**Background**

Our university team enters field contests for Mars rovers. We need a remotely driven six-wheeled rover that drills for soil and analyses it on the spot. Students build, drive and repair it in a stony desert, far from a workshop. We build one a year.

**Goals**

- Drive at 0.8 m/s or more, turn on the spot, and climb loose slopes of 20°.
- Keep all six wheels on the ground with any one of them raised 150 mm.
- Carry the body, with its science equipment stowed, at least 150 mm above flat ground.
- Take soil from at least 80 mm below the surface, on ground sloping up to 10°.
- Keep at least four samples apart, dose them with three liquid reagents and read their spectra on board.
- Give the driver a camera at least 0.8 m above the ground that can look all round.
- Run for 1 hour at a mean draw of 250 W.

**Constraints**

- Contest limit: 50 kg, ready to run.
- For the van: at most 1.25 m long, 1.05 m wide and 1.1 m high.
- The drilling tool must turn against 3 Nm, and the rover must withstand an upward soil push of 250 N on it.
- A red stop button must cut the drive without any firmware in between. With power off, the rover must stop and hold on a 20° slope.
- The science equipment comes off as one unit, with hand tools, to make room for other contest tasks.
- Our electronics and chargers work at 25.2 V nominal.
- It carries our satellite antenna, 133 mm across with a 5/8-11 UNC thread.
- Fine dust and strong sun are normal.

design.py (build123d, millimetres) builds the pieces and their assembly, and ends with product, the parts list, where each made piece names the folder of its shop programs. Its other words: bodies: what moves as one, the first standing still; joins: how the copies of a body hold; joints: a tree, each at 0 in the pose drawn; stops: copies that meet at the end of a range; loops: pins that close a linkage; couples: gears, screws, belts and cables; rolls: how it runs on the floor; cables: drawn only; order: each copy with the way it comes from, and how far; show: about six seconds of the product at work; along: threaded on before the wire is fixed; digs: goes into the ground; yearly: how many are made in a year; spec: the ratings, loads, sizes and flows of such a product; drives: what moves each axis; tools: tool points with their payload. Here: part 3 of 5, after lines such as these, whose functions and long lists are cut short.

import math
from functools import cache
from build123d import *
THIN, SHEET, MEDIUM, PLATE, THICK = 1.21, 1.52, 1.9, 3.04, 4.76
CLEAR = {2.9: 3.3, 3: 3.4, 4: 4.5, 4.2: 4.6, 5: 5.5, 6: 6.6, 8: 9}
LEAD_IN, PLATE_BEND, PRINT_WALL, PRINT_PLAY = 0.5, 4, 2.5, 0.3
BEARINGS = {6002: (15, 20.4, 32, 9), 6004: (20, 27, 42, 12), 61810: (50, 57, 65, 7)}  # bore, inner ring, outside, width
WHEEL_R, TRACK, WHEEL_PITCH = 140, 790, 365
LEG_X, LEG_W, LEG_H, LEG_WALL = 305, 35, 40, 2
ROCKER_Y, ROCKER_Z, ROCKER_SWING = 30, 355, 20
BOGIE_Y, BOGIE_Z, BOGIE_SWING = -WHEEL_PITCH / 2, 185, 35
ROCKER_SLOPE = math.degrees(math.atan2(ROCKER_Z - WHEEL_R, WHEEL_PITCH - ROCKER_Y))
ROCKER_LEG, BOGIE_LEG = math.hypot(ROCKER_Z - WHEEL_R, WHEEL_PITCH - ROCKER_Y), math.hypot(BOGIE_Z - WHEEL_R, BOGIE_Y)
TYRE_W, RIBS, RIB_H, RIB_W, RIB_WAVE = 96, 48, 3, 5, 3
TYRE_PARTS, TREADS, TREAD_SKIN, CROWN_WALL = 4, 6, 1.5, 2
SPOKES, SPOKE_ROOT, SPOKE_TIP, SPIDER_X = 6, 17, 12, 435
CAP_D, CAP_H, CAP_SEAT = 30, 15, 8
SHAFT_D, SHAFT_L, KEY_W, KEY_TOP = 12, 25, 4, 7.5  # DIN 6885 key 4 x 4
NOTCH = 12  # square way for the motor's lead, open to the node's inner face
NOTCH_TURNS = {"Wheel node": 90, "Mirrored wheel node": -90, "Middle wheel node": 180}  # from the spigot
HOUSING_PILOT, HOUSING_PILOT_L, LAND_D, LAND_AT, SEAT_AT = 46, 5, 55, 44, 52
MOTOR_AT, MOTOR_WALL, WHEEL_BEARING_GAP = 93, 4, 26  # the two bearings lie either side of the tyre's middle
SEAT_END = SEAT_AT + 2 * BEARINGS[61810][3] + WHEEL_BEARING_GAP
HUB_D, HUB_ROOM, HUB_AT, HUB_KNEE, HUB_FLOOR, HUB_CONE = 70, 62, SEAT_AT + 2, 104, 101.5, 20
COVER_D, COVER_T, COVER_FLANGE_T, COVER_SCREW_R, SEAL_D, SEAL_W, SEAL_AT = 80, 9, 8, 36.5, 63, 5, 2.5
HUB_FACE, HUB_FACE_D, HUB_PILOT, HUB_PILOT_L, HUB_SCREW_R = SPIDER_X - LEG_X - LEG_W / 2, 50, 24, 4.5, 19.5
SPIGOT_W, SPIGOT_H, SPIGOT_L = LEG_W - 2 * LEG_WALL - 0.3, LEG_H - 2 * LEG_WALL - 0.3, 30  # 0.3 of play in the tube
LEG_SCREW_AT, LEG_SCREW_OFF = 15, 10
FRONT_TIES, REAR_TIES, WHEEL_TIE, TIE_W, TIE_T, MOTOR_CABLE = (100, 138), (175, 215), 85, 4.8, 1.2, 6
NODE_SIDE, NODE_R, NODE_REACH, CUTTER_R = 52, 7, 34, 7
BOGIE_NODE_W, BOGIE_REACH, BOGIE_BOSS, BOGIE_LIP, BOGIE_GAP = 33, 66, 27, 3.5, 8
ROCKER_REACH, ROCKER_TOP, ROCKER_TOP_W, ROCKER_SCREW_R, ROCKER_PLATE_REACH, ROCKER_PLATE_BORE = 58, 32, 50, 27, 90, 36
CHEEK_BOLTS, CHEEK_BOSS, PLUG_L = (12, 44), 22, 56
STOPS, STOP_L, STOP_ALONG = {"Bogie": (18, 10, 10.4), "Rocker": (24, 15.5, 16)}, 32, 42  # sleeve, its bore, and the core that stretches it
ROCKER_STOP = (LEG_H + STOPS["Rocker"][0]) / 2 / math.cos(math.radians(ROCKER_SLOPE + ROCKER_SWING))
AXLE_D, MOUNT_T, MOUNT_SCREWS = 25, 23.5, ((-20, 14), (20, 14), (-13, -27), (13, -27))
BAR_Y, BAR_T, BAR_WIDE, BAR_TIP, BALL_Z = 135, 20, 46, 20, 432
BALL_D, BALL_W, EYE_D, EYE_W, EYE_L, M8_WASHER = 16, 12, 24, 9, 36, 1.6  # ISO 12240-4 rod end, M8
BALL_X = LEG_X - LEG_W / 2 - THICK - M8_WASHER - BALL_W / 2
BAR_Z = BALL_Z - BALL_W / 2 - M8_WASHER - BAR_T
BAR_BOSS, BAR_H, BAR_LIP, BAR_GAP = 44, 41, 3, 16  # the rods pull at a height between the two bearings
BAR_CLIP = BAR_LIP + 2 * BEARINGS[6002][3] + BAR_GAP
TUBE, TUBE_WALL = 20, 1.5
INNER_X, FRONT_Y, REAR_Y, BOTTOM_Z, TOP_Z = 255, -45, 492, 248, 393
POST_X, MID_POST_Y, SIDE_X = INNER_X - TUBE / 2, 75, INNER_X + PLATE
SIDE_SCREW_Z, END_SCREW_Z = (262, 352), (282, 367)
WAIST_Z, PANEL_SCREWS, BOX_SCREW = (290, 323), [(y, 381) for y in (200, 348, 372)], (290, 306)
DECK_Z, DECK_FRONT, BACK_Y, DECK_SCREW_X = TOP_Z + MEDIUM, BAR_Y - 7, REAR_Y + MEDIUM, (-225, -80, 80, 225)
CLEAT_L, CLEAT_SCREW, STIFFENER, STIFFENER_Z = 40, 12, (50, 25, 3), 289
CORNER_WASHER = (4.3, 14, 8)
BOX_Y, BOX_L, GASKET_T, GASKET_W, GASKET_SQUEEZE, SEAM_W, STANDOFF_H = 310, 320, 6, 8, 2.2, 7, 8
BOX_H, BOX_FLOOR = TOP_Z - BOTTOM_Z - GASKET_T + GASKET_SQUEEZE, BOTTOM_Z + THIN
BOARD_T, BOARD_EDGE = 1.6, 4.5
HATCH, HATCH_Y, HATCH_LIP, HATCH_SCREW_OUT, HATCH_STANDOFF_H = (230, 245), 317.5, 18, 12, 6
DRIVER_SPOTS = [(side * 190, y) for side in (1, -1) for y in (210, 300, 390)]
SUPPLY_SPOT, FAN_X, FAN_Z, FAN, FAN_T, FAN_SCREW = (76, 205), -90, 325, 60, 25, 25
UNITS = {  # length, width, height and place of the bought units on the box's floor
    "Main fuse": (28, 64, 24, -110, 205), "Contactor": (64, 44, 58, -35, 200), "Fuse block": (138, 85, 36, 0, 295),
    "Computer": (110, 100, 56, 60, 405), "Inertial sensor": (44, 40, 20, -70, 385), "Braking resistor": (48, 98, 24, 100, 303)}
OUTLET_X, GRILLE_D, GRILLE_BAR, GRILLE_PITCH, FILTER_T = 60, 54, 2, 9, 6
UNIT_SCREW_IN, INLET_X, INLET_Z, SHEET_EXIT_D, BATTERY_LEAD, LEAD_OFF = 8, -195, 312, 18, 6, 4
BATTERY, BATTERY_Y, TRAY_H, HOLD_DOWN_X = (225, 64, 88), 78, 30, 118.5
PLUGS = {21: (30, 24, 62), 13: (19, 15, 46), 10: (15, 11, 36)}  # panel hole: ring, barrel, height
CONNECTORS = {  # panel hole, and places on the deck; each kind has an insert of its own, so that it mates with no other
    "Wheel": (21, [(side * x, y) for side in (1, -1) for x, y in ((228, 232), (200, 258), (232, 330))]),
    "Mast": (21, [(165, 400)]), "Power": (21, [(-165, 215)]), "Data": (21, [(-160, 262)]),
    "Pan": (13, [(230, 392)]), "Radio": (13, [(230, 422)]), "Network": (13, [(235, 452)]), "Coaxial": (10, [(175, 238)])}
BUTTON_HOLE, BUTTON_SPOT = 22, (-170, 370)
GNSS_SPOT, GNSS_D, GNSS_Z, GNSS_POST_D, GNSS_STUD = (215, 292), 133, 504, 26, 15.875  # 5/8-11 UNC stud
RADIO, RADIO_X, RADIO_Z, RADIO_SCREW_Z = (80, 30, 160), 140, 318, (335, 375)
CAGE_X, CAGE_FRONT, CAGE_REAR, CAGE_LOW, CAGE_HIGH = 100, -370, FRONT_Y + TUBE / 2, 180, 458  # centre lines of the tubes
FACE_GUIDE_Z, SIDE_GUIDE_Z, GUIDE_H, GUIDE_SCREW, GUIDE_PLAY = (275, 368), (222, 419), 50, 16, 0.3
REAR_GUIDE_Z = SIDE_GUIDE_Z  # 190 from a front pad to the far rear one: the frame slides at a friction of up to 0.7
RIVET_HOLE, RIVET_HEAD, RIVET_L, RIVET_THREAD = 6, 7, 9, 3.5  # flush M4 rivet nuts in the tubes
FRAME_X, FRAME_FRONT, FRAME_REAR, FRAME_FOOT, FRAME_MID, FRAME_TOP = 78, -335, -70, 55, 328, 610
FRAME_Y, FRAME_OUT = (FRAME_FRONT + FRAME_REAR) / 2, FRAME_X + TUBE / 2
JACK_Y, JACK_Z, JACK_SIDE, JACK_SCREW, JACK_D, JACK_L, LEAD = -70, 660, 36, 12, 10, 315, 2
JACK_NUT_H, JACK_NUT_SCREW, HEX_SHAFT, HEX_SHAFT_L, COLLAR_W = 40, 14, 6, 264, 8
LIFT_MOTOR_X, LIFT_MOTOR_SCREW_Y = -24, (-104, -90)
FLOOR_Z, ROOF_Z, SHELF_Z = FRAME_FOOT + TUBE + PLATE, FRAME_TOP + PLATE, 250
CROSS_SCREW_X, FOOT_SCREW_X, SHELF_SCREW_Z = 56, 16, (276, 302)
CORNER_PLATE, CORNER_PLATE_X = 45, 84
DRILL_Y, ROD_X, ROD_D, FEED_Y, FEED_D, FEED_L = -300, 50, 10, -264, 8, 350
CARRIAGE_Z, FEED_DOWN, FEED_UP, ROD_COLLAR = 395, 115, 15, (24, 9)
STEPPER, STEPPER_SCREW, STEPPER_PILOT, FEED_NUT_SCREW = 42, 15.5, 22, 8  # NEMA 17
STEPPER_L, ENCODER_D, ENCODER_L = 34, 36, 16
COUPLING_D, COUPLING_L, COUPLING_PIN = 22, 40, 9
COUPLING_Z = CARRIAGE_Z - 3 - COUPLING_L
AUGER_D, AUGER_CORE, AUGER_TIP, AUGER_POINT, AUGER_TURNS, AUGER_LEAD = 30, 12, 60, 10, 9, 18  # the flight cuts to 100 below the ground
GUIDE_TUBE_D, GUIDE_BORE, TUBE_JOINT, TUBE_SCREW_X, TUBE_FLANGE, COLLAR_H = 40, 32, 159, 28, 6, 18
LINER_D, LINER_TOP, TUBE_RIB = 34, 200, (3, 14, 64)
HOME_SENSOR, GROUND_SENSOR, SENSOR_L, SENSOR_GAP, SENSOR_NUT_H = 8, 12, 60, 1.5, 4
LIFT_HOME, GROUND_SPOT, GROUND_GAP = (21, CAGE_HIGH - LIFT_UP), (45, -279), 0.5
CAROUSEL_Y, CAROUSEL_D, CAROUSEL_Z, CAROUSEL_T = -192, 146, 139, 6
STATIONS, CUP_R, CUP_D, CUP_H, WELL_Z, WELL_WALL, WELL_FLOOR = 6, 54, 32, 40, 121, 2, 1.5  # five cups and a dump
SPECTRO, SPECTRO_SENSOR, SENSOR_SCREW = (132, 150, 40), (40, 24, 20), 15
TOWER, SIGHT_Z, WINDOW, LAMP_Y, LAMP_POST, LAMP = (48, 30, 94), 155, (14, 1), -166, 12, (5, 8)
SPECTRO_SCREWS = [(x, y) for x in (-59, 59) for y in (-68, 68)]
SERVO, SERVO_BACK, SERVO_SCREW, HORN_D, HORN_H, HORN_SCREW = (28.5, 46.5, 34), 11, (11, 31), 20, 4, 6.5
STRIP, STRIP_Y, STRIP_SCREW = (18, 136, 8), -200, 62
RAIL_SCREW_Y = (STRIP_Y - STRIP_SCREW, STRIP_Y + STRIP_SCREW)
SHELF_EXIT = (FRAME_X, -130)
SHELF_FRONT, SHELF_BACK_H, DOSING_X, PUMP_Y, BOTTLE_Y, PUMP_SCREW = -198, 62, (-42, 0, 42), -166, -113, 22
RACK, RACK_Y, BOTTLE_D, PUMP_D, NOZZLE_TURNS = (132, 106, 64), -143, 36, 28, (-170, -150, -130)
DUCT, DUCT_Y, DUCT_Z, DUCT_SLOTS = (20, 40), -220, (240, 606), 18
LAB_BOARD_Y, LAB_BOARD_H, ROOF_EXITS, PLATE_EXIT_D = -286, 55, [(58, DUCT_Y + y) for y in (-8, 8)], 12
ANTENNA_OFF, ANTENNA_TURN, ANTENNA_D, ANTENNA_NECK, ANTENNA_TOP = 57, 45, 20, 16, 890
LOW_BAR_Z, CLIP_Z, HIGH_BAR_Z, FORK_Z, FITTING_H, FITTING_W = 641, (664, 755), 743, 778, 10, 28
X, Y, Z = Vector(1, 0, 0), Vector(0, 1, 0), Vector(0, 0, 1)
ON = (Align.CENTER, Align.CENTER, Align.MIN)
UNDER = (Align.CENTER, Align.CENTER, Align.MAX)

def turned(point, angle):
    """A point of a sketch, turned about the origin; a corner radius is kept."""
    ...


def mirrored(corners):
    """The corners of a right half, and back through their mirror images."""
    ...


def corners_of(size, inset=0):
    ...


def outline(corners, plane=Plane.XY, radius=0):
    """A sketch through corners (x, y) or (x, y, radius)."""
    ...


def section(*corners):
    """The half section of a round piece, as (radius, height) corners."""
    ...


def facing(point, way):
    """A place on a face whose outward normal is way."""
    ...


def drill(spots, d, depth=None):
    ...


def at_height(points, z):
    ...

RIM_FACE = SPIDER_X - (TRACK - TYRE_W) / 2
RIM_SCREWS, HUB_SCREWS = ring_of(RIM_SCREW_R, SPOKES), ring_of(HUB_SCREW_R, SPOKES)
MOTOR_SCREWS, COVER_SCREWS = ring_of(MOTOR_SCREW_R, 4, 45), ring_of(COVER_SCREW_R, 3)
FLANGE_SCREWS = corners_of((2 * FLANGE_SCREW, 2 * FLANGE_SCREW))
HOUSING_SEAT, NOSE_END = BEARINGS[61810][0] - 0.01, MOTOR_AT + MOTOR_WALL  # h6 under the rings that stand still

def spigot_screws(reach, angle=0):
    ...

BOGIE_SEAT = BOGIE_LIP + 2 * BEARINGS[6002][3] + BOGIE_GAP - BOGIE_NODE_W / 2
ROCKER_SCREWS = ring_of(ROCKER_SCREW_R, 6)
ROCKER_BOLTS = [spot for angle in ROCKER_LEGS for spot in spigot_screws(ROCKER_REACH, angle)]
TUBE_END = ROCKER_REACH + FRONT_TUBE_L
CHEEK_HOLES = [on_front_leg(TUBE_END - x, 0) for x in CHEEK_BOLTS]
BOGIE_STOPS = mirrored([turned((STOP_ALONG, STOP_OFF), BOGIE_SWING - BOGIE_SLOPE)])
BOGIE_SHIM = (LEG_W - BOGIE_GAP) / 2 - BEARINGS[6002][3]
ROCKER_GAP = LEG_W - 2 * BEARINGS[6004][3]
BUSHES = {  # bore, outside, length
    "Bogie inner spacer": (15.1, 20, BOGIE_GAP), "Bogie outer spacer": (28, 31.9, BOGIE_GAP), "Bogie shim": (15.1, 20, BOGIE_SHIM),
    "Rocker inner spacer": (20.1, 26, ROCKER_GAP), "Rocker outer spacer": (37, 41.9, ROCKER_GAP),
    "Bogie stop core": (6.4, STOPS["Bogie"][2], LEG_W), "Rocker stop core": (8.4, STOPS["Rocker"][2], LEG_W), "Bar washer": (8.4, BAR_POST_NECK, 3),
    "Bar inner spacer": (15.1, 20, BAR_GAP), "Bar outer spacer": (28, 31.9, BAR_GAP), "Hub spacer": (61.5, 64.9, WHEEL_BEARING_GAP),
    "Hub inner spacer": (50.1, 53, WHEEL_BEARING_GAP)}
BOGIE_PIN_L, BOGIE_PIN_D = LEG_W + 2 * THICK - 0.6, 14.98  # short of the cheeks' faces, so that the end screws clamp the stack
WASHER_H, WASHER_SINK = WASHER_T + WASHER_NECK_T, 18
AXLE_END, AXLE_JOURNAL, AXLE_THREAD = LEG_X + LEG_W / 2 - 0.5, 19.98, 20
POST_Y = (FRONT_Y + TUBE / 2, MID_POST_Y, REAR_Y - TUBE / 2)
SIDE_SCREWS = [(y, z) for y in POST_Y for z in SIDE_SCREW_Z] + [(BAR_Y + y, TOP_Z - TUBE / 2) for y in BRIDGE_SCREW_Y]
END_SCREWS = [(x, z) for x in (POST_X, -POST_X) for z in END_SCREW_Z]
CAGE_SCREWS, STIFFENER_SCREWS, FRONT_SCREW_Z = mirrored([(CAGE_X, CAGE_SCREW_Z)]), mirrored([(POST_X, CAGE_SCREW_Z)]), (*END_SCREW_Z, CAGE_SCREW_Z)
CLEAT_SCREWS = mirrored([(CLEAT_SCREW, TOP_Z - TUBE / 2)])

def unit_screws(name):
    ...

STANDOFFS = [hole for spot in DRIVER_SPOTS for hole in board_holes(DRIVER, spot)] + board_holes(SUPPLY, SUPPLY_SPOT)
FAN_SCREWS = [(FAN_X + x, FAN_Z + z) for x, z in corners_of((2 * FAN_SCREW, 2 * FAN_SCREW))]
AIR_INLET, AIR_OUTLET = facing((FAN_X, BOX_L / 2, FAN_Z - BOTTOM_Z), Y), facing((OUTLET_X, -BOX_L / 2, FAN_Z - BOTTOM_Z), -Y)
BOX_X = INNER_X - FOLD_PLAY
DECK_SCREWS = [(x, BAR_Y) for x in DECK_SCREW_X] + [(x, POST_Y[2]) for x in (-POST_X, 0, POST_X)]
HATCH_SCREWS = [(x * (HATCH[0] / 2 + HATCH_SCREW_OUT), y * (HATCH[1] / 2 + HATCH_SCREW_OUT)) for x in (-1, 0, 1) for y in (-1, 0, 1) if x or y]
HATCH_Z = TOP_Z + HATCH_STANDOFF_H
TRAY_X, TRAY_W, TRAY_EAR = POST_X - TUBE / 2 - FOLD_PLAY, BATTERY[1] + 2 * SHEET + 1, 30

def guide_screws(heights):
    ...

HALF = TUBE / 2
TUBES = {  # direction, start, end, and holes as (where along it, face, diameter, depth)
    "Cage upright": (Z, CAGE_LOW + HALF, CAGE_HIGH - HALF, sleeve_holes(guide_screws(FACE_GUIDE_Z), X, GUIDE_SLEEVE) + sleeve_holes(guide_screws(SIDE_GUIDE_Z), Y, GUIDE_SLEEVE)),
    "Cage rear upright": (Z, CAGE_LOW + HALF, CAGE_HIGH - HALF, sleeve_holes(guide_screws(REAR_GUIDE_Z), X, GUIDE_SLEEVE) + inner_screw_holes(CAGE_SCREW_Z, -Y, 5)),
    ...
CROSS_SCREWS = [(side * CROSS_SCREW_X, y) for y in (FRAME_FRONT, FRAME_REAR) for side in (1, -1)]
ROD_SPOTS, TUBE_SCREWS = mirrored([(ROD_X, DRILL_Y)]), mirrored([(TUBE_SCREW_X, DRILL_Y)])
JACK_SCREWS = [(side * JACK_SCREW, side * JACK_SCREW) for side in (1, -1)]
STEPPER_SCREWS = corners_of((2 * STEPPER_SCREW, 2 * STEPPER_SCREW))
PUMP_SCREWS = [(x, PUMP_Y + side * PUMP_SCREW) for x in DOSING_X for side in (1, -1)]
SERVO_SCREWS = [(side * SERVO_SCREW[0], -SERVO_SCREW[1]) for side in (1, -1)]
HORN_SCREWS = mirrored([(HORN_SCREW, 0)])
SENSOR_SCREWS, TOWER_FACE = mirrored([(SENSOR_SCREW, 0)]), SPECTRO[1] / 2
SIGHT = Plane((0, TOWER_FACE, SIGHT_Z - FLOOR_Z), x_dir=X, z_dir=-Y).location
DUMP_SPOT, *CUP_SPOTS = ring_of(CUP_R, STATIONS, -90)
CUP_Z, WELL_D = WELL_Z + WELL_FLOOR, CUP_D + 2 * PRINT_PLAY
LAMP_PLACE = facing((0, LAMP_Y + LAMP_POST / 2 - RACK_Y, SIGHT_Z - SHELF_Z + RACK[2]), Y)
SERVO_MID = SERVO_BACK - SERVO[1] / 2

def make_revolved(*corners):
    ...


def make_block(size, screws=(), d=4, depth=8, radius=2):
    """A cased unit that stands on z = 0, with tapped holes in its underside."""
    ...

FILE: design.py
def make_jack_case():
    """Its input is along z, its screw along -y."""
    with BuildPart() as case:
        extrude(outline(corners_of((JACK_SIDE, JACK_SIDE)), radius=3), CAGE_X - FRAME_OUT, both=True)
        drill([(0, 0)], 12.1)
        drill([facing((0, -JACK_SIDE / 2, 0), -Y)], JACK_D + 0.1, JACK_SIDE / 2)
        drill(JACK_SCREWS, CLEAR[4])
    return case.part


def make_hex_sleeve(outside, length):
    with BuildPart() as sleeve:
        with BuildSketch():
            Circle(outside / 2)
            RegularPolygon(HEX_SHAFT / 2 + 0.025, 6, major_radius=False, mode=Mode.SUBTRACT)
        extrude(amount=length / 2, both=True)
    return sleeve.part


JACK_GREASE = facing((HALF + 3, 0, JACK_NUT_H - 16), X)


def make_jack_nut():
    """A screw in the boss on its outer side shuts its grease hole."""
    with BuildPart() as nut:
        extrude(outline(mirrored([(TUBE, 0), (TUBE, JACK_NUT_H, 14)]), Plane.YZ), HALF, both=True)
        with Locations(JACK_GREASE):
            Cylinder(11, 3, align=UNDER)
        drill([(0, 0)], JACK_D + 0.1)
        drill([JACK_GREASE], 4, HALF + 3)
        drill([facing((0, side * JACK_NUT_SCREW, 0), -Z) for side in (1, -1)], 4, 13)
    return nut.part


def make_cross_shaft():
    with BuildPart() as shaft:
        with BuildSketch():
            RegularPolygon(HEX_SHAFT / 2, 6, major_radius=False)
        extrude(amount=HEX_SHAFT_L / 2, both=True)
    return shaft.part


def make_lift_motor():
    """A worm gearmotor; its hollow output lies along x through the origin."""
    drop = JACK_Z - ROOF_Z
    with BuildPart() as motor:
        extrude(outline([(-42, -drop), (18, -drop), (18, 18, 16), (-20, 18, 8), (-42, -4, 4)], Plane.YZ), 17, both=True)
        with Locations(facing((0, -42, -24), -Y)):
            Cylinder(15.5, 70, align=ON)
        drill([facing((0, 0, 0), X)], 14.1)
        drill([facing((0, y - JACK_Y, -drop), -Z) for y in LIFT_MOTOR_SCREW_Y], 4, 9)
    return motor.part


def make_stepper():
    with BuildPart() as motor:
        with BuildSketch():
            Rectangle(STEPPER, STEPPER)
            chamfer(vertices(), 4)
        extrude(amount=STEPPER_L)
        Cylinder(ENCODER_D / 2, STEPPER_L + ENCODER_L, align=ON)
        Cylinder(STEPPER_PILOT / 2, 2, align=UNDER)
        drill([facing((0, 0, -2), -Z)], FEED_D + 0.1, 32)
        drill([facing((x, y, 0), -Z) for x, y in STEPPER_SCREWS], 3, 4.5)
    return motor.part


def make_feed_nut():
    with BuildPart() as nut:
        Cylinder(11, 3.5, align=UNDER)
        Cylinder(5.1, 11.5, align=ON)
        drill([(0, 0)], FEED_D + 0.1)
        drill([facing((x, y, 0), Z) for x, y in mirrored([(FEED_NUT_SCREW, 0)])], 3, 3.5)
    return nut.part


ROD_L = FRAME_TOP - FLOOR_Z


def make_guide_rod():
    with BuildPart() as rod:
        Cylinder(ROD_D / 2, ROD_L, align=ON)
        drill([facing((0, 0, 0), -Z), facing((0, 0, ROD_L), Z)], 5, 12)
    return rod.part


AUGER_L = CARRIAGE_Z + THICK - SHAFT_L - AUGER_TIP


def make_auger():
    """Right-handed, with a pilot point; the flight starts in a bevelled cutting edge. It drills in pecks of 20, about 18 cm3 of loose
    soil each: after each it is drawn up at full speed, and throws that soil down the spout, to the dump or into a cup."""
    with BuildSketch(Plane.XY.offset(AUGER_POINT)) as blade:
        Polygon(turned((4, 0), -30), turned((AUGER_D / 2, 0), -15), turned((AUGER_D / 2, 0), 15), turned((4, 0), 30), align=None)
    with BuildPart() as auger:
        revolve(section((0, 0), (0.3, 0), (AUGER_CORE / 2 - 0.02, AUGER_POINT - 1), (AUGER_CORE / 2 - 0.02, AUGER_L), (0, AUGER_L)), Axis.Z)
        turn = Solid.extrude_linear_with_rotation(blade.face(), (0, 0, AUGER_POINT), (0, 0, AUGER_LEAD), 360)
        for k in range(AUGER_TURNS):
            add(turn.moved(Pos(0, 0, k * AUGER_LEAD)), clean=False)
        drill([facing((0, 0, COUPLING_Z + COUPLING_PIN - AUGER_TIP), Y)], 4.05)
    return auger.part


def make_servo():
    """Its top face is z = 0, and its output stands on the z axis."""
    with BuildPart() as servo:
        with Locations((0, SERVO_MID, -SERVO[2])):
            add(make_block(SERVO))
        drill([(0, 0, 0)], HORN_D + 0.2, 4)
        drill([facing((x, y, z), way) for x, y in SERVO_SCREWS for z, way in ((0, Z), (-SERVO[2], -Z))], 3, 7)
    return servo.part


def make_servo_horn():
    with BuildPart() as horn:
        Cylinder(HORN_D / 2, 2 * HORN_H - 0.1)
        with Locations((0, 0, HORN_H)):
            Cylinder(HORN_D / 2, HORN_H, align=UNDER)
        drill(at_height(HORN_SCREWS, HORN_H), 3, 7)
    return horn.part


def make_cup():
    return make_revolved((0, 0), (CUP_D / 2, 0, 2), (CUP_D / 2, CUP_H), (CUP_D / 2 - 1.2, CUP_H), (CUP_D / 2 - 1.2, 1.2), (0, 1.2))


BOTTLE_H, PUMP_H, PUMP_FLANGE, PUMP_MOTOR_L = 102, 30, 3, 42


def make_bottle():
    return make_revolved((0, 0), (BOTTLE_D / 2, 0, 3), (BOTTLE_D / 2, 82, 7), (10, 86), (12.5, 88), (12.5, BOTTLE_H, 1), (0, BOTTLE_H))


def make_pump():
    with BuildPart() as pump:
        with BuildSketch():
            SlotOverall(2 * PUMP_SCREW + 10, 34, rotation=90)
        extrude(amount=PUMP_FLANGE)
        Cylinder(16, PUMP_H, align=ON)
        Cylinder(PUMP_D / 2, PUMP_MOTOR_L, align=UNDER)
        drill([(0, PUMP_SCREW), (0, -PUMP_SCREW)], CLEAR[2.9])
    return pump.part


def make_terminal_strip():
    with BuildPart() as strip:
        Box(*STRIP, align=ON)
        with Locations((0, 0, STRIP[2])), GridLocations(0, 13, 1, 9):
            Box(STRIP[0], 2, 7, align=ON)
        drill([(0, y - STRIP_Y) for y in RAIL_SCREW_Y], CLEAR[4])
    return strip.part


def make_duct():
    with BuildPart() as duct:
        with BuildSketch():
            Rectangle(*DUCT)
            Rectangle(DUCT[0] - 3, DUCT[1] - 3, mode=Mode.SUBTRACT)
        extrude(amount=DUCT_Z[1] - DUCT_Z[0])
        with BuildSketch(Plane.XZ), Locations((0, (DUCT_Z[1] - DUCT_Z[0]) / 2)), GridLocations(0, 20, 1, DUCT_SLOTS):
            Rectangle(12, 7)
        extrude(amount=-DUCT[1], mode=Mode.SUBTRACT)
    return duct.part


def make_board_spacer():
    with BuildPart() as spacer:
        with BuildSketch():
            RegularPolygon(2.75, 6, major_radius=False)
        extrude(amount=LAB_BOARD_H)
        Cylinder(1.5, 5, align=UNDER)
        drill([(0, 0, LAB_BOARD_H)], 3, 8)
    return spacer.part


ANTENNA_L, ANTENNA_TAIL = ANTENNA_TOP - LOW_BAR_Z - FITTING_H, 42


def make_rod_antenna():
    return make_revolved((0, -ANTENNA_TAIL), (7, -ANTENNA_TAIL), (7, -18), (ANTENNA_NECK / 2, -18), (ANTENNA_NECK / 2, 0), (ANTENNA_D / 2, 0), (ANTENNA_D / 2, ANTENNA_L, 2), (0, ANTENNA_L))


def make_camera(size, screws, lens, lens_l, top_screw=False):
    """Its back is z = 0, and it looks along z."""
    with BuildPart() as camera:
        add(make_block(size, screws, 3, 7))
        with Locations((0, 0, size[2])):
            Cylinder(lens / 2, lens_l, align=ON)
        if top_screw:
            drill([facing((0, size[1] / 2, size[2] / 2), Y)], 3, 7)
    return camera.part


# The build: each copy's place, its body, its joins and its step of the assembly.
# Screws in metal that have no lock nut go in with medium thread locker, which is not among the joins

places, bodies, joins, order = {}, {"chassis": []}, [], []
joints, stops, loops, couples, drives, wheels = [], [], [], [], [], []


def frame(origin, z=Z, x=X):
    return Plane(origin, x_dir=x, z_dir=z).location


def axis_of(place):
    return Plane(place).z_dir


def on(place, points, z=0, down=False):
    """Places at points of a plane z above the given place; down turns them over."""
    return [place * Pos(x, y, z) * Rot(180 * down, 0, 0) for x, y in points]


def new_copy(body, piece, place):
    places.setdefault(piece, []).append(place)
    bodies.setdefault(body, []).append(name := f"{piece}-{len(places[piece])}")
    return name


def step(names, way, travel):
    if isinstance(way, list):
        return {"put": names, "path": [list(move) for move in way]}
    return {"put": names, "from": [round(v, 5) for v in way], "travel": travel}


def fit(steps, body, piece, *spots, way=1, travel=60, join=None):
    """Puts copies in, in one step. way: a direction, a list of moves, or 1 or -1 for along or against their own z.
    join: the copy that they are joined to, and how."""
    names = [new_copy(body, piece, spot) for spot in spots]
    steps.append(step(names, axis_of(spots[0]) * way if isinstance(way, int) else way, travel))
    if join:
        joins.extend([name, *join] for name in names)
    return names[0] if len(names) == 1 else names


def fit_unit(steps, way, travel, *parts):
    """Puts in the parts (body, piece, place) of one bought unit together."""
    steps.append(step(names := [new_copy(*part) for part in parts], way, travel))
    return names


def screw(steps, body, piece, *spots):
    return fit(steps, body, piece, *spots, travel=float(piece.rpartition("x")[2]) + 2)


def aside(steps, name, way, travel=None):
    """The steps of a group that is built on the bench, and then put in as a whole."""
    steps += [{"group": name, "steps": (own := [])}, step([f"@{name}"], way, travel)]
    return own


def fit_bearing(steps, number, inner, outer, place, way, travel=60):
    return fit_unit(steps, axis_of(place) * way, travel, (inner, f"Inner ring {number}", place), (outer, f"Outer ring {number}", place))


def hinge(name, parent, at, axis, swing=None, **words):
    joints.append({"name": name, "type": "hinge", "on": parent, "moves": name, "at": list(at), "axis": list(axis), **({"range": [-swing, swing]} if swing else {}), **words})


def tube_at(name, x=0, y=0, z=0):
    way, start = TUBES[name][:2]
    return Pos(Vector(x, y, z) + way * start)


def set_rivet_nuts(steps, body, *tubes):
    """One in each of these tubes' rivet holes."""
    for tube in tubes:
        piece, _, number = tube.rpartition("-")
        way, start, _, holes = TUBES[piece]
        for at, face, d, _ in holes:
            if d == RIVET_HOLE:
                fit(steps, body, "Rivet nut M4", places[piece][int(number) - 1] * facing(way * (at - start) + face * HALF, face), travel=RIVET_L + 2, join=(tube, "stake"))


def side_view(x):
    """For plates that are drawn in y and z."""
    return frame((x, 0, 0), X, Y)


def end_view(y):
    """For plates that are drawn in x and z; they rise toward the front."""
    return frame((0, y, 0), -Y, X)


SIDES = {"left": 1, "right": -1}


def across(side, x, points, inward=False):
    """Places on a face at x of that side, at points (y, z), looking outboard or inboard."""
    return [frame((side * x, y, z), X * (-side if inward else side), Y) for y, z in points]


def build_chassis(steps):
    body, front = "chassis", FRONT_Y + TUBE + PLATE
    fit(steps, body, "Front plate", end_view(front))
    fit(steps, body, "Tall post", *(Pos(side * POST_X, POST_Y[0], BOTTOM_Z) for side in SIDES.values()), way=-Y)
    screw(steps, body, "Button screw M5x16", *on(end_view(front), END_SCREWS, down=True))
    angle, behind = aside(steps, "stiffener", Y, 20), end_view(front + STIFFENER[2])
    stiffener = fit(angle, body, "Stiffener", Pos(0, front, STIFFENER_Z))
    fit(angle, body, "Clinch nut M5", *on(behind, CAGE_SCREWS, down=True), travel=5, join=(stiffener, "press"))
    screw(steps, body, "Button screw M5x16", *on(behind, STIFFENER_SCREWS, down=True))
    for side in SIDES.values():
        fit(steps, body, "Side plate", side_view(side * (INNER_X + PLATE / 2) - PLATE / 2), way=X * side)
        fit(steps, body, "Tall post", Pos(side * POST_X, POST_Y[1], BOTTOM_Z), way=X * -side)
        fit(steps, body, "Rear post", Pos(side * POST_X, POST_Y[2], BOTTOM_Z), way=X * -side)
        screw(steps, body, "Button screw M5x12", *across(side, SIDE_X, SIDE_SCREWS[:6]))
    fit(steps, body, "Bridge", Pos(0, BAR_Y, TOP_Z))
    fit(steps, body, "Rocker axle", frame((0, ROCKER_Y, ROCKER_Z), X, Y), travel=2 * AXLE_END)
    for side in SIDES.values():
        screw(steps, body, "Button screw M5x12", *across(side, SIDE_X, SIDE_SCREWS[6:]))
        fit(steps, body, "Axle mount", frame((side * SIDE_X, ROCKER_Y, ROCKER_Z), X * side, Y * side), travel=70)
        for y, z in MOUNT_SCREWS:
            fit(steps, body, "Button screw M5x12", *across(side, INNER_X, [(ROCKER_Y + y, ROCKER_Z + z)], inward=True), way=[X * -side * 40, Y * y, Z * 150])
    tray = aside(steps, "battery tray", -Z, 130)
    fit(tray, body, "Battery tray", pan := Pos(0, BATTERY_Y, BOTTOM_Z))
    fit(tray, body, "Battery post", *on(pan, mirrored([(HOLD_DOWN_X, 0)]), SHEET), travel=40)
    screw(tray, body, "Button screw M5x10", *on(pan, mirrored([(HOLD_DOWN_X, 0)]), down=True))
    for side in SIDES.values():
        screw(steps, body, "Button screw M5x10", *across(side, TRAY_X - SHEET, [(MID_POST_Y, z) for z in SIDE_SCREW_Z], inward=True))

def build_box(steps):
    body, box_steps = "chassis", aside(steps, "electronics box", Z, 160)
    box = fit(box_steps, body, "Box", Pos(0, BOX_Y, BOTTOM_Z))
    fit(box_steps, body, "Standoff", *on(Pos(0, 0, BOTTOM_Z), STANDOFFS), way=-1, travel=12, join=(box, "press"))
    for side in SIDES.values():
        fit(box_steps, body, "Clinch nut M4", *across(side, BOX_X - THIN, (*PANEL_SCREWS, BOX_SCREW), inward=True), travel=5, join=(box, "press"))
    fit(box_steps, body, "Box grommet", frame((INLET_X, BOX_Y - BOX_L / 2, INLET_Z), -Y), travel=8, join=(box, "snap"))
    fit(box_steps, body, "Fan", frame((FAN_X, BOX_Y + BOX_L / 2 - THIN, FAN_Z), -Y), way=Z, travel=110)
    screw(box_steps, body, "Button screw M4x35", *on(end_view(BOX_Y + BOX_L / 2), FAN_SCREWS, THIN + FAN_T))
    fit(box_steps, body, "Lock nut M4", *on(end_view(BOX_Y + BOX_L / 2), FAN_SCREWS, down=True), travel=12)
    corners = corners_of((2 * BOX_X, BOX_L), THIN)
    beads = [new_copy(body, "Seam seal", Pos(x, BOX_Y + y, BOX_FLOOR) * Rot(0, 0, 90 * k)) for k, (x, y) in enumerate(corners)]
    joins.extend([bead, box, "glue"] for bead in beads)
    box_steps.append({"put": beads, "in_place": "poured"})
    fit(box_steps, body, "Filter mat", *(Pos(0, BOX_Y, BOTTOM_Z) * vent for vent in (AIR_INLET, AIR_OUTLET * Pos(0, 0, -THIN - FILTER_T))), way=Y, travel=10, join=(box, "glue"))
    for name, (_, _, _, x, y) in UNITS.items():
        fit(box_steps, body, name, Pos(x, y, BOX_FLOOR), travel=150)
        screw(box_steps, body, "Button screw M4x8", *on(Pos(x, y, BOTTOM_Z), unit_screws(name), down=True))
    boards = Pos(0, 0, BOTTOM_Z + STANDOFF_H)
    fit(box_steps, body, "Driver board", *(spot * Rot(0, 0, 180 * (spot.position.X < 0)) for spot in on(boards, DRIVER_SPOTS)), travel=150)
    fit(box_steps, body, "Supply board", *on(boards, [SUPPLY_SPOT]), travel=150)
    screw(box_steps, body, "Button screw M3x6", *on(boards, STANDOFFS, BOARD_T))
    for side in SIDES.values():
        screw(steps, body, "Button screw M4x8", *across(side, SIDE_X, [BOX_SCREW]))
        fit(steps, body, "Side panel", side_view(side * (SIDE_X + THIN / 2) - THIN / 2), way=X * side, travel=10)
        screw(steps, body, "Button screw M4x10", *across(side, SIDE_X + THIN, PANEL_SCREWS))


def build_rear_plate(steps):
    body, back, panel = "chassis", end_view(BACK_Y), aside(steps, "rear plate", Y, 40)
    fit(panel, body, "Rear plate", back)
    fit(panel, body, "Radio", Pos(RADIO_X, BACK_Y, RADIO_Z), way=Y, travel=10)
    screw(panel, body, "Button screw M4x10", *on(back, [(RADIO_X, z) for z in RADIO_SCREW_Z], MEDIUM))
    fit(panel, body, "Cleat", Pos(0, POST_Y[2], TOP_Z - HALF), way=-Y, travel=10)
    screw(panel, body, "Button screw M4x10", *on(back, CLEAT_SCREWS, down=True))
    screw(steps, body, "Button screw M6x16", *on(back, END_SCREWS[:1], down=True))
    fit(steps, body, "Short knob", *on(back, END_SCREWS[1:2], down=True), travel=20)


def build_deck(steps):
    body, deck_steps, top = "chassis", aside(steps, "deck", Z, 60), Pos(0, 0, DECK_Z)
    deck = fit(deck_steps, body, "Deck", Pos(0, 0, TOP_Z))
    fit(deck_steps, body, "Hatch standoff", *on(Pos(0, HATCH_Y, TOP_Z), HATCH_SCREWS), way=-1, travel=12, join=(deck, "press"))
    fit(deck_steps, body, "Gasket", Pos(0, BOX_Y, TOP_Z - GASKET_T), way=-1, join=(deck, "glue"))
    for kind, (hole, spots) in CONNECTORS.items():
        fit(deck_steps, body, f"{kind} socket", *on(top, spots), travel=30)
        fit(deck_steps, body, f"Socket nut {hole}", *on(top, spots, -MEDIUM, down=True), travel=30)
    button = top * Pos(*BUTTON_SPOT)
    fit_unit(deck_steps, Z, 55, (body, "Stop switch", button), (body, "Stop mushroom", button))
    fit(deck_steps, body, "Stop switch nut", *on(top, [BUTTON_SPOT], -MEDIUM, down=True), travel=55)
    fit(deck_steps, body, "Antenna post", *on(top, [GNSS_SPOT]))
    screw(deck_steps, body, "Button screw M8x16", *on(top, [GNSS_SPOT], -MEDIUM, down=True))
    screw(steps, body, "Button screw M4x10", *on(top, DECK_SCREWS[:-1]))
    fit(steps, body, "Corner washer", *on(top, DECK_SCREWS[-1:]), travel=10)
    screw(steps, body, "Button screw M4x16", *on(top, DECK_SCREWS[-1:], CORNER_WASHER[2]))
    lid, hatch = aside(steps, "hatch", Z, 20), Pos(0, HATCH_Y, HATCH_Z)
    cover = fit(lid, body, "Hatch", hatch)
    fit(lid, body, "Hatch gasket", hatch * Pos(0, 0, -GASKET_T), way=-1, travel=10, join=(cover, "glue"))
    screw(steps, body, "Button screw M3x6", *on(hatch, HATCH_SCREWS, SHEET))
    for kind, (hole, spots) in CONNECTORS.items():
        for spot in on(top, spots):
            fit_unit(steps, Z, 20, (body, f"{kind} plug", spot), *((body, f"{kind} plug ring", spot * Pos(0, 0, z)) for z in (4, 0.72 * PLUGS[hole][2])))
    fit_unit(steps, Z, 25, *((body, piece, Pos(*GNSS_SPOT, GNSS_Z)) for piece in ("Satellite antenna", "Satellite antenna bumper")))


def notch_side(node):
    """1 if the node's own y points up, or else -1."""
    return math.copysign(1, Plane(node).y_dir.Z)


def build_drive(steps, body, wheel, node, notch):
    """A gearmotor in its housing and the hub on it, screwed to the wheel node at that place; the motor's lead and plug go ahead through the node's bore."""
    face, out, width = node * Pos(0, 0, LEG_W / 2), axis_of(node), BEARINGS[61810][3]
    turning = frame(face.position, out, Z)
    drive = aside(steps, f"{wheel} drive", out, 70)
    fit(drive, body, "Motor housing", face)
    motor = fit_unit(drive, -out, 130, (body, "Wheel gearmotor", face * Pos(0, 0, MOTOR_AT)), (wheel, "Wheel gearmotor shaft", turning * Pos(0, 0, MOTOR_AT)))
    screw(drive, body, "Button screw M4x10", *on(face, MOTOR_SCREWS, NOSE_END))
    cover_steps, (rim,) = aside(drive, f"{wheel} cover", out, 80), on(turning, [(0, 0)], HUB_AT, down=True)
    cover = fit(cover_steps, wheel, "Seal cover", rim)
    fit(cover_steps, wheel, "Shaft seal", rim * Pos(0, 0, SEAL_AT), way=-1, travel=12, join=(cover, "glue"))
    _, first = fit_bearing(drive, 61810, body, wheel, face * Pos(0, 0, SEAT_AT), 1, 70)
    fit(drive, body, "Hub inner spacer", face * Pos(0, 0, SEAT_AT + width), travel=70)
    fit(drive, wheel, "Hub spacer", face * Pos(0, 0, SEAT_AT + width), travel=70)
    _, second = fit_bearing(drive, 61810, body, wheel, face * Pos(0, 0, SEAT_END - width), 1, 40)
    fit(drive, body, "Hub circlip", face * Pos(0, 0, SEAT_END), travel=8, join=(f"Motor housing-{len(places['Motor housing'])}", "snap"))
    hub = fit(drive, wheel, "Hub", turning, travel=70)
    joins.extend([ring, hub, "press"] for ring in (first, second))
    screw(drive, wheel, "Button screw M3x16", *on(rim, COVER_SCREWS, COVER_T))
    inner_face = node * Pos(0, 0, -LEG_W / 2)
    fit(steps, body, "Leg grommet", inner_face * Rot(0, 0, notch - 90), way=-1, travel=NOTCH + 3)
    fit(steps, body, "End plate", inner_face * Pos(0, 0, -SHEET), way=-1, travel=10)
    screw(steps, body, "Button screw M4x45", *on(inner_face, FLANGE_SCREWS, -SHEET, down=True))
    hinge(wheel, body, face.position, X)
    # 207 mNm at 5.5 A and 5700 rpm at the motor, 91:1 at 72%: 0.9 m/s. Up a loose slope of 25 degrees each rear wheel takes 13 Nm, the others less
    drives.append({"joint": wheel, "by": motor, "rated": 13.5, "peak": 22, "speed": 375})


def tube_screws(steps, body, place, reach):
    for down in (False, True):
        screw(steps, body, "Button screw M5x12", *on(place, spigot_screws(reach), LEG_W / 2 * (-1 if down else 1), down))


def tie_on(steps, body, piece, tube, *spots):
    names = [new_copy(body, piece, spot) for spot in spots]
    joins.extend([tie, tube, "tie"] for tie in names)
    steps.append({"put": names, "in_place": "tied"})


def build_leg(steps, body, wheel, tube, node):
    """A tube on a node's spigot, with its wheel node and drive; node's x points along the leg, away from the wheel."""
    along, up = Plane(node).x_dir, Plane(node).y_dir * notch_side(node)
    leg = fit(steps, body, tube, node * Pos(NODE_REACH, 0, 0), way=-along, travel=SPIGOT_L + 5)
    kind = "Middle wheel node" if "middle" in wheel else "Wheel node" if notch_side(node) > 0 else "Mirrored wheel node"
    fit(steps, body, kind, node, way=-along, travel=SPIGOT_L + 5)
    tube_screws(steps, body, node, NODE_REACH)
    build_drive(steps, body, wheel, node, NOTCH_TURNS[kind])
    # The middle wheel's lead lies on the inner face, as the rocker comes down close on that tube's top
    piece, lead = ("Side tie", -axis_of(node)) if "middle" in wheel else ("Leg tie", up)
    tie_on(steps, body, piece, leg, frame(node.position + along * WHEEL_TIE, along, lead.cross(along)))
    return leg


def wheel_node(side, y, pivot):
    return frame((side * LEG_X, y, WHEEL_R), X * side, Vector(0, pivot[0] - y, pivot[1] - WHEEL_R))


def fit_stop(steps, body, kind, place, way):
    stop = aside(steps, f"{kind.lower()} stop {len(places.get(f'{kind} stop core', [])) + 1}", way, 60)
    core = fit(stop, body, f"{kind} stop core", place)
    return fit(stop, body, f"{kind} stop sleeve", place * Pos(0, 0, (LEG_W - STOP_L) / 2), travel=40, join=(core, "press"))


def build_bogie(steps, name, side):
    body, out = f"{name} bogie", X * side
    pivot, width = frame((side * LEG_X, BOGIE_Y, BOGIE_Z), out, Y * side), BEARINGS[6002][3]
    node = fit(steps, body, "Bogie node", pivot)
    _, first = fit_bearing(steps, 6002, f"{name} rocker", body, pivot * Pos(0, 0, -BOGIE_GAP / 2 - width), 1, 40)
    fit(steps, body, "Bogie outer spacer", pivot * Pos(0, 0, -BOGIE_GAP / 2), travel=30)
    fit(steps, f"{name} rocker", "Bogie inner spacer", pivot * Pos(0, 0, -BOGIE_GAP / 2), travel=30)
    _, second = fit_bearing(steps, 6002, f"{name} rocker", body, pivot * Pos(0, 0, BOGIE_GAP / 2), 1, 20)
    joins.extend([ring, node, "press"] for ring in (first, second))
    fit(steps, body, "Bogie circlip", pivot * Pos(0, 0, BOGIE_SEAT), travel=8, join=(node, "snap"))
    for wheel, y in (("front", -WHEEL_PITCH), ("middle", 0)):
        end = wheel_node(side, y, (BOGIE_Y, BOGIE_Z))
        build_leg(steps, body, f"{name} {wheel} wheel", "Bogie tube", end)
        tube_screws(steps, body, end, BOGIE_LEG - BOGIE_REACH - 2 * LEG_SCREW_AT)
    for way in (1, -1):
        fit(steps, f"{name} rocker", "Bogie shim", pivot * Pos(0, 0, way * (LEG_W - BOGIE_SHIM) / 2 - BOGIE_SHIM / 2), way=way, travel=10)
    return node


def build_rocker(steps, name, side):
    body, out, width = f"{name} rocker", X * side, BEARINGS[6004][3]
    pivot, low_pivot = frame((side * LEG_X, ROCKER_Y, ROCKER_Z), out, Y * side), Pos(0, BOGIE_Y, BOGIE_Z)
    rocker = aside(steps, body, out, 70)
    node = fit(rocker, body, "Rocker node", pivot)
    rear, forward = wheel_node(side, WHEEL_PITCH, (ROCKER_Y, ROCKER_Z)), Vector(0, *turned((-1, 0), ROCKER_SLOPE))
    rear_tube = build_leg(rocker, body, f"{name} rear wheel", "Rear tube", rear)
    front = frame(pivot.position, out, forward)
    front_tube = fit(rocker, body, "Front tube", front * Pos(ROCKER_REACH, 0, 0), way=forward, travel=SPIGOT_L + 5)
    fit(rocker, body, "Crank plate", pivot * Pos(0, 0, -LEG_W / 2 - THICK), way=-1, travel=10)
    _, first = fit_bearing(rocker, 6004, "chassis", body, pivot * Pos(0, 0, -LEG_W / 2), 1, 40)
    fit(rocker, body, "Rocker outer spacer", pivot * Pos(0, 0, -ROCKER_GAP / 2), travel=30)
    fit(rocker, "chassis", "Rocker inner spacer", pivot * Pos(0, 0, -ROCKER_GAP / 2), travel=30)
    _, second = fit_bearing(rocker, 6004, "chassis", body, pivot * Pos(0, 0, LEG_W / 2 - width), 1, 20)
    joins.extend([ring, node, "press"] for ring in (first, second))
    fit(rocker, body, "Rocker plate", pivot * Pos(0, 0, LEG_W / 2), travel=10)
    screw(rocker, body, "Button screw M4x12", *on(pivot, ROCKER_SCREWS, LEG_W / 2 + PLATE))
    screw(rocker, body, "Button screw M5x50", *on(pivot, ROCKER_BOLTS, LEG_W / 2 + PLATE))
    fit(rocker, body, "Lock nut M5", *on(pivot, ROCKER_BOLTS, -LEG_W / 2 - THICK, down=True), travel=10)

    fit(rocker, body, "Cheek plug", frame(pivot.position + forward * TUBE_END, out, -forward), way=forward, travel=PLUG_L + 5)
    for face in (1, -1):
        fit(rocker, body, "Cheek", low_pivot * side_view(side * LEG_X + face * (LEG_W + THICK) / 2 - THICK / 2), way=X * face, travel=10)
    sleeves = [fit_stop(rocker, body, "Bogie", low_pivot * spot, -Z) for spot in across(side, LEG_X - LEG_W / 2, BOGIE_STOPS)]
    outer, inner = LEG_X + LEG_W / 2 + THICK, LEG_X - LEG_W / 2 - THICK
    screw(rocker, body, "Button screw M6x55", *(low_pivot * spot for spot in across(side, outer, CHEEK_HOLES + BOGIE_STOPS)))
    fit(rocker, body, "Lock nut M6", *(low_pivot * spot for spot in across(side, inner, CHEEK_HOLES + BOGIE_STOPS, inward=True)), travel=14)
    bogie = build_bogie(aside(rocker, f"{name} bogie", -Z, 90), name, side)
    fit(rocker, body, "Bogie pin", *across(side, LEG_X - BOGIE_PIN_L / 2, [(BOGIE_Y, BOGIE_Z)]), travel=50)
    for x, inward in ((outer, False), (inner, True)):
        washer, = across(side, x, [(BOGIE_Y, BOGIE_Z)], inward)
        fit(rocker, body, "End washer", washer, travel=10)
        screw(rocker, body, "Countersunk screw M8x20", washer * Pos(0, 0, WASHER_H))

    fit(steps, "chassis", "End washer", pivot * Pos(0, 0, LEG_W / 2), travel=10)
    screw(steps, "chassis", "Countersunk screw M8x20", pivot * Pos(0, 0, LEG_W / 2 + WASHER_H))
    stop, = across(side, SIDE_X + MOUNT_T, [(ROCKER_Y, ROCKER_Z - ROCKER_STOP)])
    sleeve = fit_stop(steps, "chassis", "Rocker", stop, out)
    fit(steps, "chassis", "Washer M8", stop * Pos(0, 0, LEG_W), travel=20)
    screw(steps, "chassis", "Button screw M8x50", stop * Pos(0, 0, LEG_W + M8_WASHER))
    for tube, along, ties in ((front_tube, forward, FRONT_TIES), (rear_tube, -Plane(rear).x_dir, REAR_TIES)):
        tie_on(steps, body, "Leg tie", tube, *(frame(pivot.position + along * at, along, X * math.copysign(1, -along.Y)) for at in ties))
    hinge(body, "chassis", pivot.position, X, ROCKER_SWING, holds_by="load")
    hinge(f"{name} bogie", body, (side * LEG_X, BOGIE_Y, BOGIE_Z), X, BOGIE_SWING, holds_by="load")
    stops.extend({"joint": body, "at": way * ROCKER_SWING, "between": [node, sleeve]} for way in (1, -1))
    stops.extend({"joint": f"{name} bogie", "at": way * BOGIE_SWING, "between": [bogie, end]} for way, end in zip((1, -1), sleeves))


def build_wheel(steps, wheel, side, y):
    hub = frame((side * SPIDER_X, y, WHEEL_R), X * side, Z)
    parts = aside(steps, wheel, X * side, 110)
    rim = fit(parts, wheel, "Rim", hub * Pos(0, 0, -RIM_FACE))
    middle, treads = frame((side * TRACK / 2, y, WHEEL_R), X, Z), []
    spots = [middle * Rot(0, 0, 360 * k / TYRE_PARTS) for k in range(TYRE_PARTS)]
    carcass = [fit(parts, wheel, "Tyre", place, way=Plane(place).x_dir, travel=60, join=(rim, "glue")) for place in spots]
    for k in range(TREADS):
        angle = 180 / RIBS + 360 * k / TREADS
        under = carcass[round(angle * TYRE_PARTS / 360) % TYRE_PARTS]
        treads.append(fit(parts, wheel, "Tread", place := middle * Rot(0, 0, angle), way=Plane(place).x_dir, travel=20, join=(under, "glue")))
    fit(parts, wheel, "Spider", hub, travel=20)
    screw(parts, wheel, "Button screw M4x10", *on(hub, RIM_SCREWS, THICK))
    screw(steps, wheel, "Button screw M4x10", *on(hub, HUB_SCREWS, THICK))
    cap = hub * Pos(0, 0, MOTOR_AT + SHAFT_L - HUB_FACE)
    fit(steps, wheel, "Hub cap", cap, travel=45)
    screw(steps, wheel, "Cap screw M4x16", cap * Pos(0, 0, CAP_SEAT))
    wheels.append([wheel, *treads])


def build_differential(steps):
    body, centre, width = "differential bar", Pos(0, BAR_Y, BAR_Z), BEARINGS[6002][3]
    fit(steps, "chassis", "Bar post", Pos(0, BAR_Y, TOP_Z), travel=10)
    parts = aside(steps, body, Z, BAR_H)
    bar = fit(parts, body, "Differential bar", centre)
    _, first = fit_bearing(parts, 6002, "chassis", body, centre * Pos(0, 0, BAR_LIP), 1, 45)
    fit(parts, body, "Bar outer spacer", centre * Pos(0, 0, BAR_LIP + width), travel=35)
    fit(parts, "chassis", "Bar inner spacer", centre * Pos(0, 0, BAR_LIP + width), travel=35)
    _, second = fit_bearing(parts, 6002, "chassis", body, centre * Pos(0, 0, BAR_CLIP - width), 1, 20)
    joins.extend([ring, bar, "press"] for ring in (first, second))
    fit(parts, body, "Bogie circlip", centre * Pos(0, 0, BAR_CLIP), travel=8, join=(bar, "snap"))
    fit(steps, "chassis", "Bar washer", centre * Pos(0, 0, BAR_CLIP), travel=10)
    screw(steps, "chassis", "Cap screw M8x70", centre * Pos(0, 0, BAR_CLIP + BUSHES["Bar washer"][2]))
    hinge(body, "chassis", centre.position, Z)  # the rockers' stops hold it within 6 degrees each way
    for name, side in SIDES.items():
        rod, rocker = f"{name} rod", f"{name} rocker"
        crank, tip = frame((side * BALL_X, ROCKER_Y, BALL_Z), X * -side, Y), frame((side * BALL_X, BAR_Y, BALL_Z), Z, -Y)
        fit(steps, body, "Washer M8", tip * Pos(0, 0, -BALL_W / 2 - M8_WASHER), travel=10)
        link, middle = aside(steps, rod, Z, 30), (ROCKER_Y + BAR_Y) / 2
        fit(link, rod, "Tie rod", frame((side * BALL_X, middle + 30, BALL_Z), Y))
        for end, carrier, way in ((crank, rocker, -Y), (tip, body, Y)):
            fit(link, rod, "Jam nut", frame(end.position - way * EYE_L, -way), way=way, travel=25)
            fit_unit(link, way, 20, (rod, "Rod end", end), (carrier, "Rod end ball", end))
        screw(steps, body, "Cap screw M8x30", tip * Pos(0, 0, BALL_W / 2))
        fit(steps, rocker, "Washer M8", crank * Pos(0, 0, -BALL_W / 2 - M8_WASHER), way=Z, travel=25)
        screw(steps, rocker, "Cap screw M8x30", crank * Pos(0, 0, BALL_W / 2))
        fit(steps, rocker, "Lock nut M8", *on(crank, [(0, 0)], -BALL_W / 2 - M8_WASHER - THICK, down=True), travel=15)
        joints.append({"name": rod, "type": "ball", "on": rocker, "moves": rod, "at": list(crank.position), "axis": [0, 1, 0]})
        loops.append({"between": [rod, body], "type": "ball", "at": list(tip.position), "axis": [0, 0, 1]})


def weld(piece, *others):
    """TIG fillets."""
    joins.extend([piece, other, "weld"] for other in others)


def sleeved(steps, sleeve, *spots):
    """Puts crush sleeves into a tube at these places on its face, and hands the places on."""
    fit(steps, "chassis", sleeve, *(spot * Pos(0, 0, -TUBE) for spot in spots), travel=TUBE + 2)
    return spots


def build_cage(steps):
    body, tops, lows = "chassis", [], []
    beam = fit(steps, body, "Carrier beam", tube_at("Carrier beam", y=CAGE_REAR, z=CAGE_HIGH))
    for side in SIDES.values():
        weld(fit(steps, body, "Carrier arm", tube_at("Carrier arm", x=side * POST_X, z=CAGE_HIGH), way=Y), beam)
        tops.append(fit(steps, body, "Cage top rail", tube_at("Cage top rail", x=side * CAGE_X, z=CAGE_HIGH), way=-Y))
        weld(tops[-1], beam)
        rear = fit(steps, body, "Cage rear upright", tube_at("Cage rear upright", side * CAGE_X, CAGE_REAR), way=-Z)
        front = fit(steps, body, "Cage upright", tube_at("Cage upright", side * CAGE_X, CAGE_FRONT), way=-Z)
        lows.append(fit(steps, body, "Cage low rail", tube_at("Cage low rail", x=side * CAGE_X, z=CAGE_LOW), way=-Z))
        weld(rear, beam, lows[-1])
        weld(front, tops[-1], lows[-1])
    for y, z, rails in ((CAGE_FRONT, CAGE_HIGH, tops), (CAGE_FRONT, CAGE_LOW, lows), (CAGE_REAR, CAGE_LOW, lows)):
        weld(fit(steps, body, "Cage cross rail", tube_at("Cage cross rail", y=y, z=z), way=-Z), *rails)
    guides = {}  # their holes are drilled after welding, with each guide held on a feeler against the inner frame
    for side in SIDES.values():
        for piece, y, toward, heights in (("Face guide", CAGE_FRONT, Y, FACE_GUIDE_Z), ("Corner guide", CAGE_REAR, -Y, REAR_GUIDE_Z)):
            guides[side, y] = fit(steps, body, piece, *(frame((side * (CAGE_X - HALF), y, z), X * -side, toward) for z in heights), travel=20)
            screw(steps, body, "Tapping screw 4.2x32", *sleeved(steps, "Guide sleeve", *across(side, CAGE_X + HALF, [(y, z) for z in guide_screws(heights)])))
        fit(steps, body, "Side guide", *(frame((side * CAGE_X, CAGE_FRONT + HALF, z), Y, X * -side) for z in SIDE_GUIDE_Z), travel=20)
        screw(steps, body, "Tapping screw 4.2x32", *sleeved(steps, "Guide sleeve", *on(end_view(CAGE_FRONT - HALF), [(side * CAGE_X, z) for z in guide_screws(SIDE_GUIDE_Z)])))
    return guides[1, CAGE_FRONT]


def build_frame(steps):
    body, posts, levels = "lift", {}, (FRAME_FOOT + HALF, FRAME_MID, FRAME_TOP - HALF)
    rails = []
    for side in SIDES.values():
        half = aside(steps, f"frame side {side + 2}", X * side, 30)
        posts[side, FRAME_FRONT] = fit(half, body, "Frame upright", tube_at("Frame upright", side * FRAME_X, FRAME_FRONT))
        kinds = ("Frame strip rail" if side == 1 else "Frame side rail", "Frame side rail", "Frame side rail")
        own = [fit(half, body, piece, tube_at(piece, x=side * FRAME_X, z=z), way=Y) for piece, z in zip(kinds, levels)]
        posts[side, FRAME_REAR] = fit(half, body, "Frame rear upright", tube_at("Frame rear upright", side * FRAME_X, FRAME_REAR), way=Y)
        for rail in own:
            weld(rail, posts[side, FRAME_FRONT], posts[side, FRAME_REAR])
        corner = Pos(0, FRAME_REAR - HALF, FRAME_FOOT + TUBE) * side_view(side * CORNER_PLATE_X - PLATE / 2)
        weld(fit(half, body, "Corner plate", corner, way=X * side, travel=20), own[0], posts[side, FRAME_REAR])
        rails.append(own)
        if side == 1:
            crosses = []
            for y in (FRAME_FRONT, FRAME_REAR):
                for z in levels[::2]:
                    piece = "Frame cross rail" if y == FRAME_REAR else "Frame head rail" if z == levels[-1] else "Frame foot rail"
                    crosses.append((fit(steps, body, piece, tube_at(piece, y=y, z=z), way=-X), y))
    for cross, y in crosses:
        weld(cross, posts[1, y], posts[-1, y])
    set_rivet_nuts(steps, body, *posts.values(), rails[0][0], *(cross for cross, _ in crosses))
    screw(steps, body, "Button screw M4x10", *on(end_view(FRAME_FRONT - HALF), mirrored([(FOOT_SCREW_X, levels[0])])))
    return rails[0]


def fit_sensor(steps, piece, d, face, wall_at, way):
    """A threaded sensor between two nuts; face is its sensing end, with z toward its lead, and the plate begins wall_at from there."""
    fit(steps, "lift", piece, face, way=way, travel=SENSOR_L)
    fit(steps, "lift", f"Sensor nut {d}", *on(face, [(0, 0)], wall_at, down=True), travel=wall_at + 1)
    fit(steps, "lift", f"Sensor nut {d}", *on(face, [(0, 0)], wall_at + PLATE), travel=SENSOR_L - wall_at)


def build_laboratory(steps):
    body, top, centre = "lift", Pos(0, 0, FLOOR_Z), Pos(0, CAROUSEL_Y, FLOOR_Z)
    plate = aside(steps, "floor", [Z * 4, -Y * 300])
    floor = fit(plate, body, "Floor", top * Pos(0, 0, -PLATE))
    fit(plate, body, "Clinch nut M4", *on(top, TUBE_SCREWS, -PLATE, down=True), travel=5, join=(floor, "press"))
    screw(steps, body, "Button screw M4x12", *on(top, CROSS_SCREWS))
    fit(steps, body, "Terminal strip", Pos(FRAME_X, STRIP_Y, FLOOR_Z - PLATE), way=X, travel=30)
    screw(steps, body, "Button screw M4x16", *on(top, [(FRAME_X, y) for y in RAIL_SCREW_Y], STRIP[2] - PLATE))

    dosing, shelf = aside(steps, "dosing unit", [-Z * 45, -X * 200]), Pos(0, 0, SHELF_Z)
    plate = fit(dosing, body, "Shelf", shelf)
    fit(dosing, body, "Plate grommet", *on(shelf, [SHELF_EXIT], PLATE), travel=8, join=(plate, "snap"))
    rack = fit(dosing, body, "Reagent rack", rack_place := Pos(0, RACK_Y, SHELF_Z - RACK[2]), way=-1, travel=10)
    fit(dosing, body, "Lamp", rack_place * LAMP_PLACE * Pos(0, 0, -LAMP[1]), travel=12, join=(rack, "glue"))
    fit(dosing, body, "Pump", *on(shelf, [(x, PUMP_Y) for x in DOSING_X], PLATE), travel=50)
    screw(dosing, body, "Tapping screw 2.9x16", *on(shelf, PUMP_SCREWS, PLATE + PUMP_FLANGE))
    screw(steps, body, "Button screw M4x12", *on(end_view(FRAME_REAR - HALF - PLATE), [(side * FRAME_X, z) for side in SIDES.values() for z in SHELF_SCREW_Z]))
    fit(steps, body, "Bottle", *on(shelf, [(x, BOTTLE_Y) for x in DOSING_X], PRINT_WALL - RACK[2]), travel=80, join=(rack, "rests"))
    beam = CAGE_REAR - HALF - SENSOR_GAP  # at the top of the lift's travel the sensor faces the carrier beam
    fit_sensor(steps, "Home sensor", HOME_SENSOR, frame((LIFT_HOME[0], beam, LIFT_HOME[1]), -Y), beam - FRAME_REAR + HALF, -1)

    case, under = aside(steps, "spectrometer", [Z, -Y * 40, -X * 200]), centre * Pos(0, 0, SPECTRO[2] - PRINT_WALL) * Rot(0, 0, 180)
    housing = fit(case, body, "Spectrometer case", centre)
    fit(case, body, "Window", centre * SIGHT * Pos(0, 0, -WINDOW[1]), travel=5, join=(housing, "glue"))
    servo = fit_unit(case, -Z, 50, (body, "Servo", under), ("carousel", "Servo horn", under))
    screw(case, body, "Button screw M3x8", *on(under, SERVO_SCREWS, PRINT_WALL))
    fit(case, body, "Spectrometer", *on(centre * SIGHT, [(0, 0)], -PRINT_WALL, down=True), way=-Z, travel=TOWER[2])
    screw(case, body, "Button screw M3x8", *on(centre * SIGHT, SENSOR_SCREWS))
    disc = Pos(0, CAROUSEL_Y, CAROUSEL_Z)
    carousel = fit(case, "carousel", "Carousel", disc, travel=55)
    screw(case, "carousel", "Button screw M3x30", *on(disc, HORN_SCREWS, CAROUSEL_T))
    screw(steps, body, "Tapping screw 2.9x13", *on(centre, SPECTRO_SCREWS, -PLATE, down=True))
    for x, y in sorted(CUP_SPOTS, key=lambda spot: -spot[1]):
        out = [Z * (CAROUSEL_Z + CAROUSEL_T - CUP_Z + 0.5), X * math.copysign(130, x - 1)]
        fit(steps, "carousel", "Sample cup", Pos(x, CAROUSEL_Y + y, CUP_Z), way=out, join=(carousel, "rests"))
    hinge("carousel", body, disc.position, Z, 180)
    drives.append({"joint": "carousel", "by": servo, "rated": 0.8, "peak": 4, "speed": 270})

    axis, guide = Pos(0, DRILL_Y, 0), aside(steps, "guide tube", Z, 30)
    tube = fit(guide, body, "Guide tube", axis * top)
    liner = fit(guide, body, "Tube liner", axis * Pos(0, 0, FRAME_FOOT), travel=LINER_TOP, join=(tube, "glue"))
    screw(steps, body, "Button screw M4x12", *on(top, TUBE_SCREWS, TUBE_FLANGE))
    collar = fit(steps, body, "Tube collar", axis * Pos(0, 0, TUBE_JOINT - COLLAR_H / 2), travel=55, join=(tube, "glue"))
    joins.append([fit(steps, body, "Hopper", axis * Pos(0, 0, TUBE_JOINT), travel=45, join=(collar, "glue")), liner, "glue"])
    fit_sensor(steps, "Ground sensor", GROUND_SENSOR, Pos(*GROUND_SPOT, FRAME_FOOT + GROUND_GAP), TUBE - GROUND_GAP, 1)
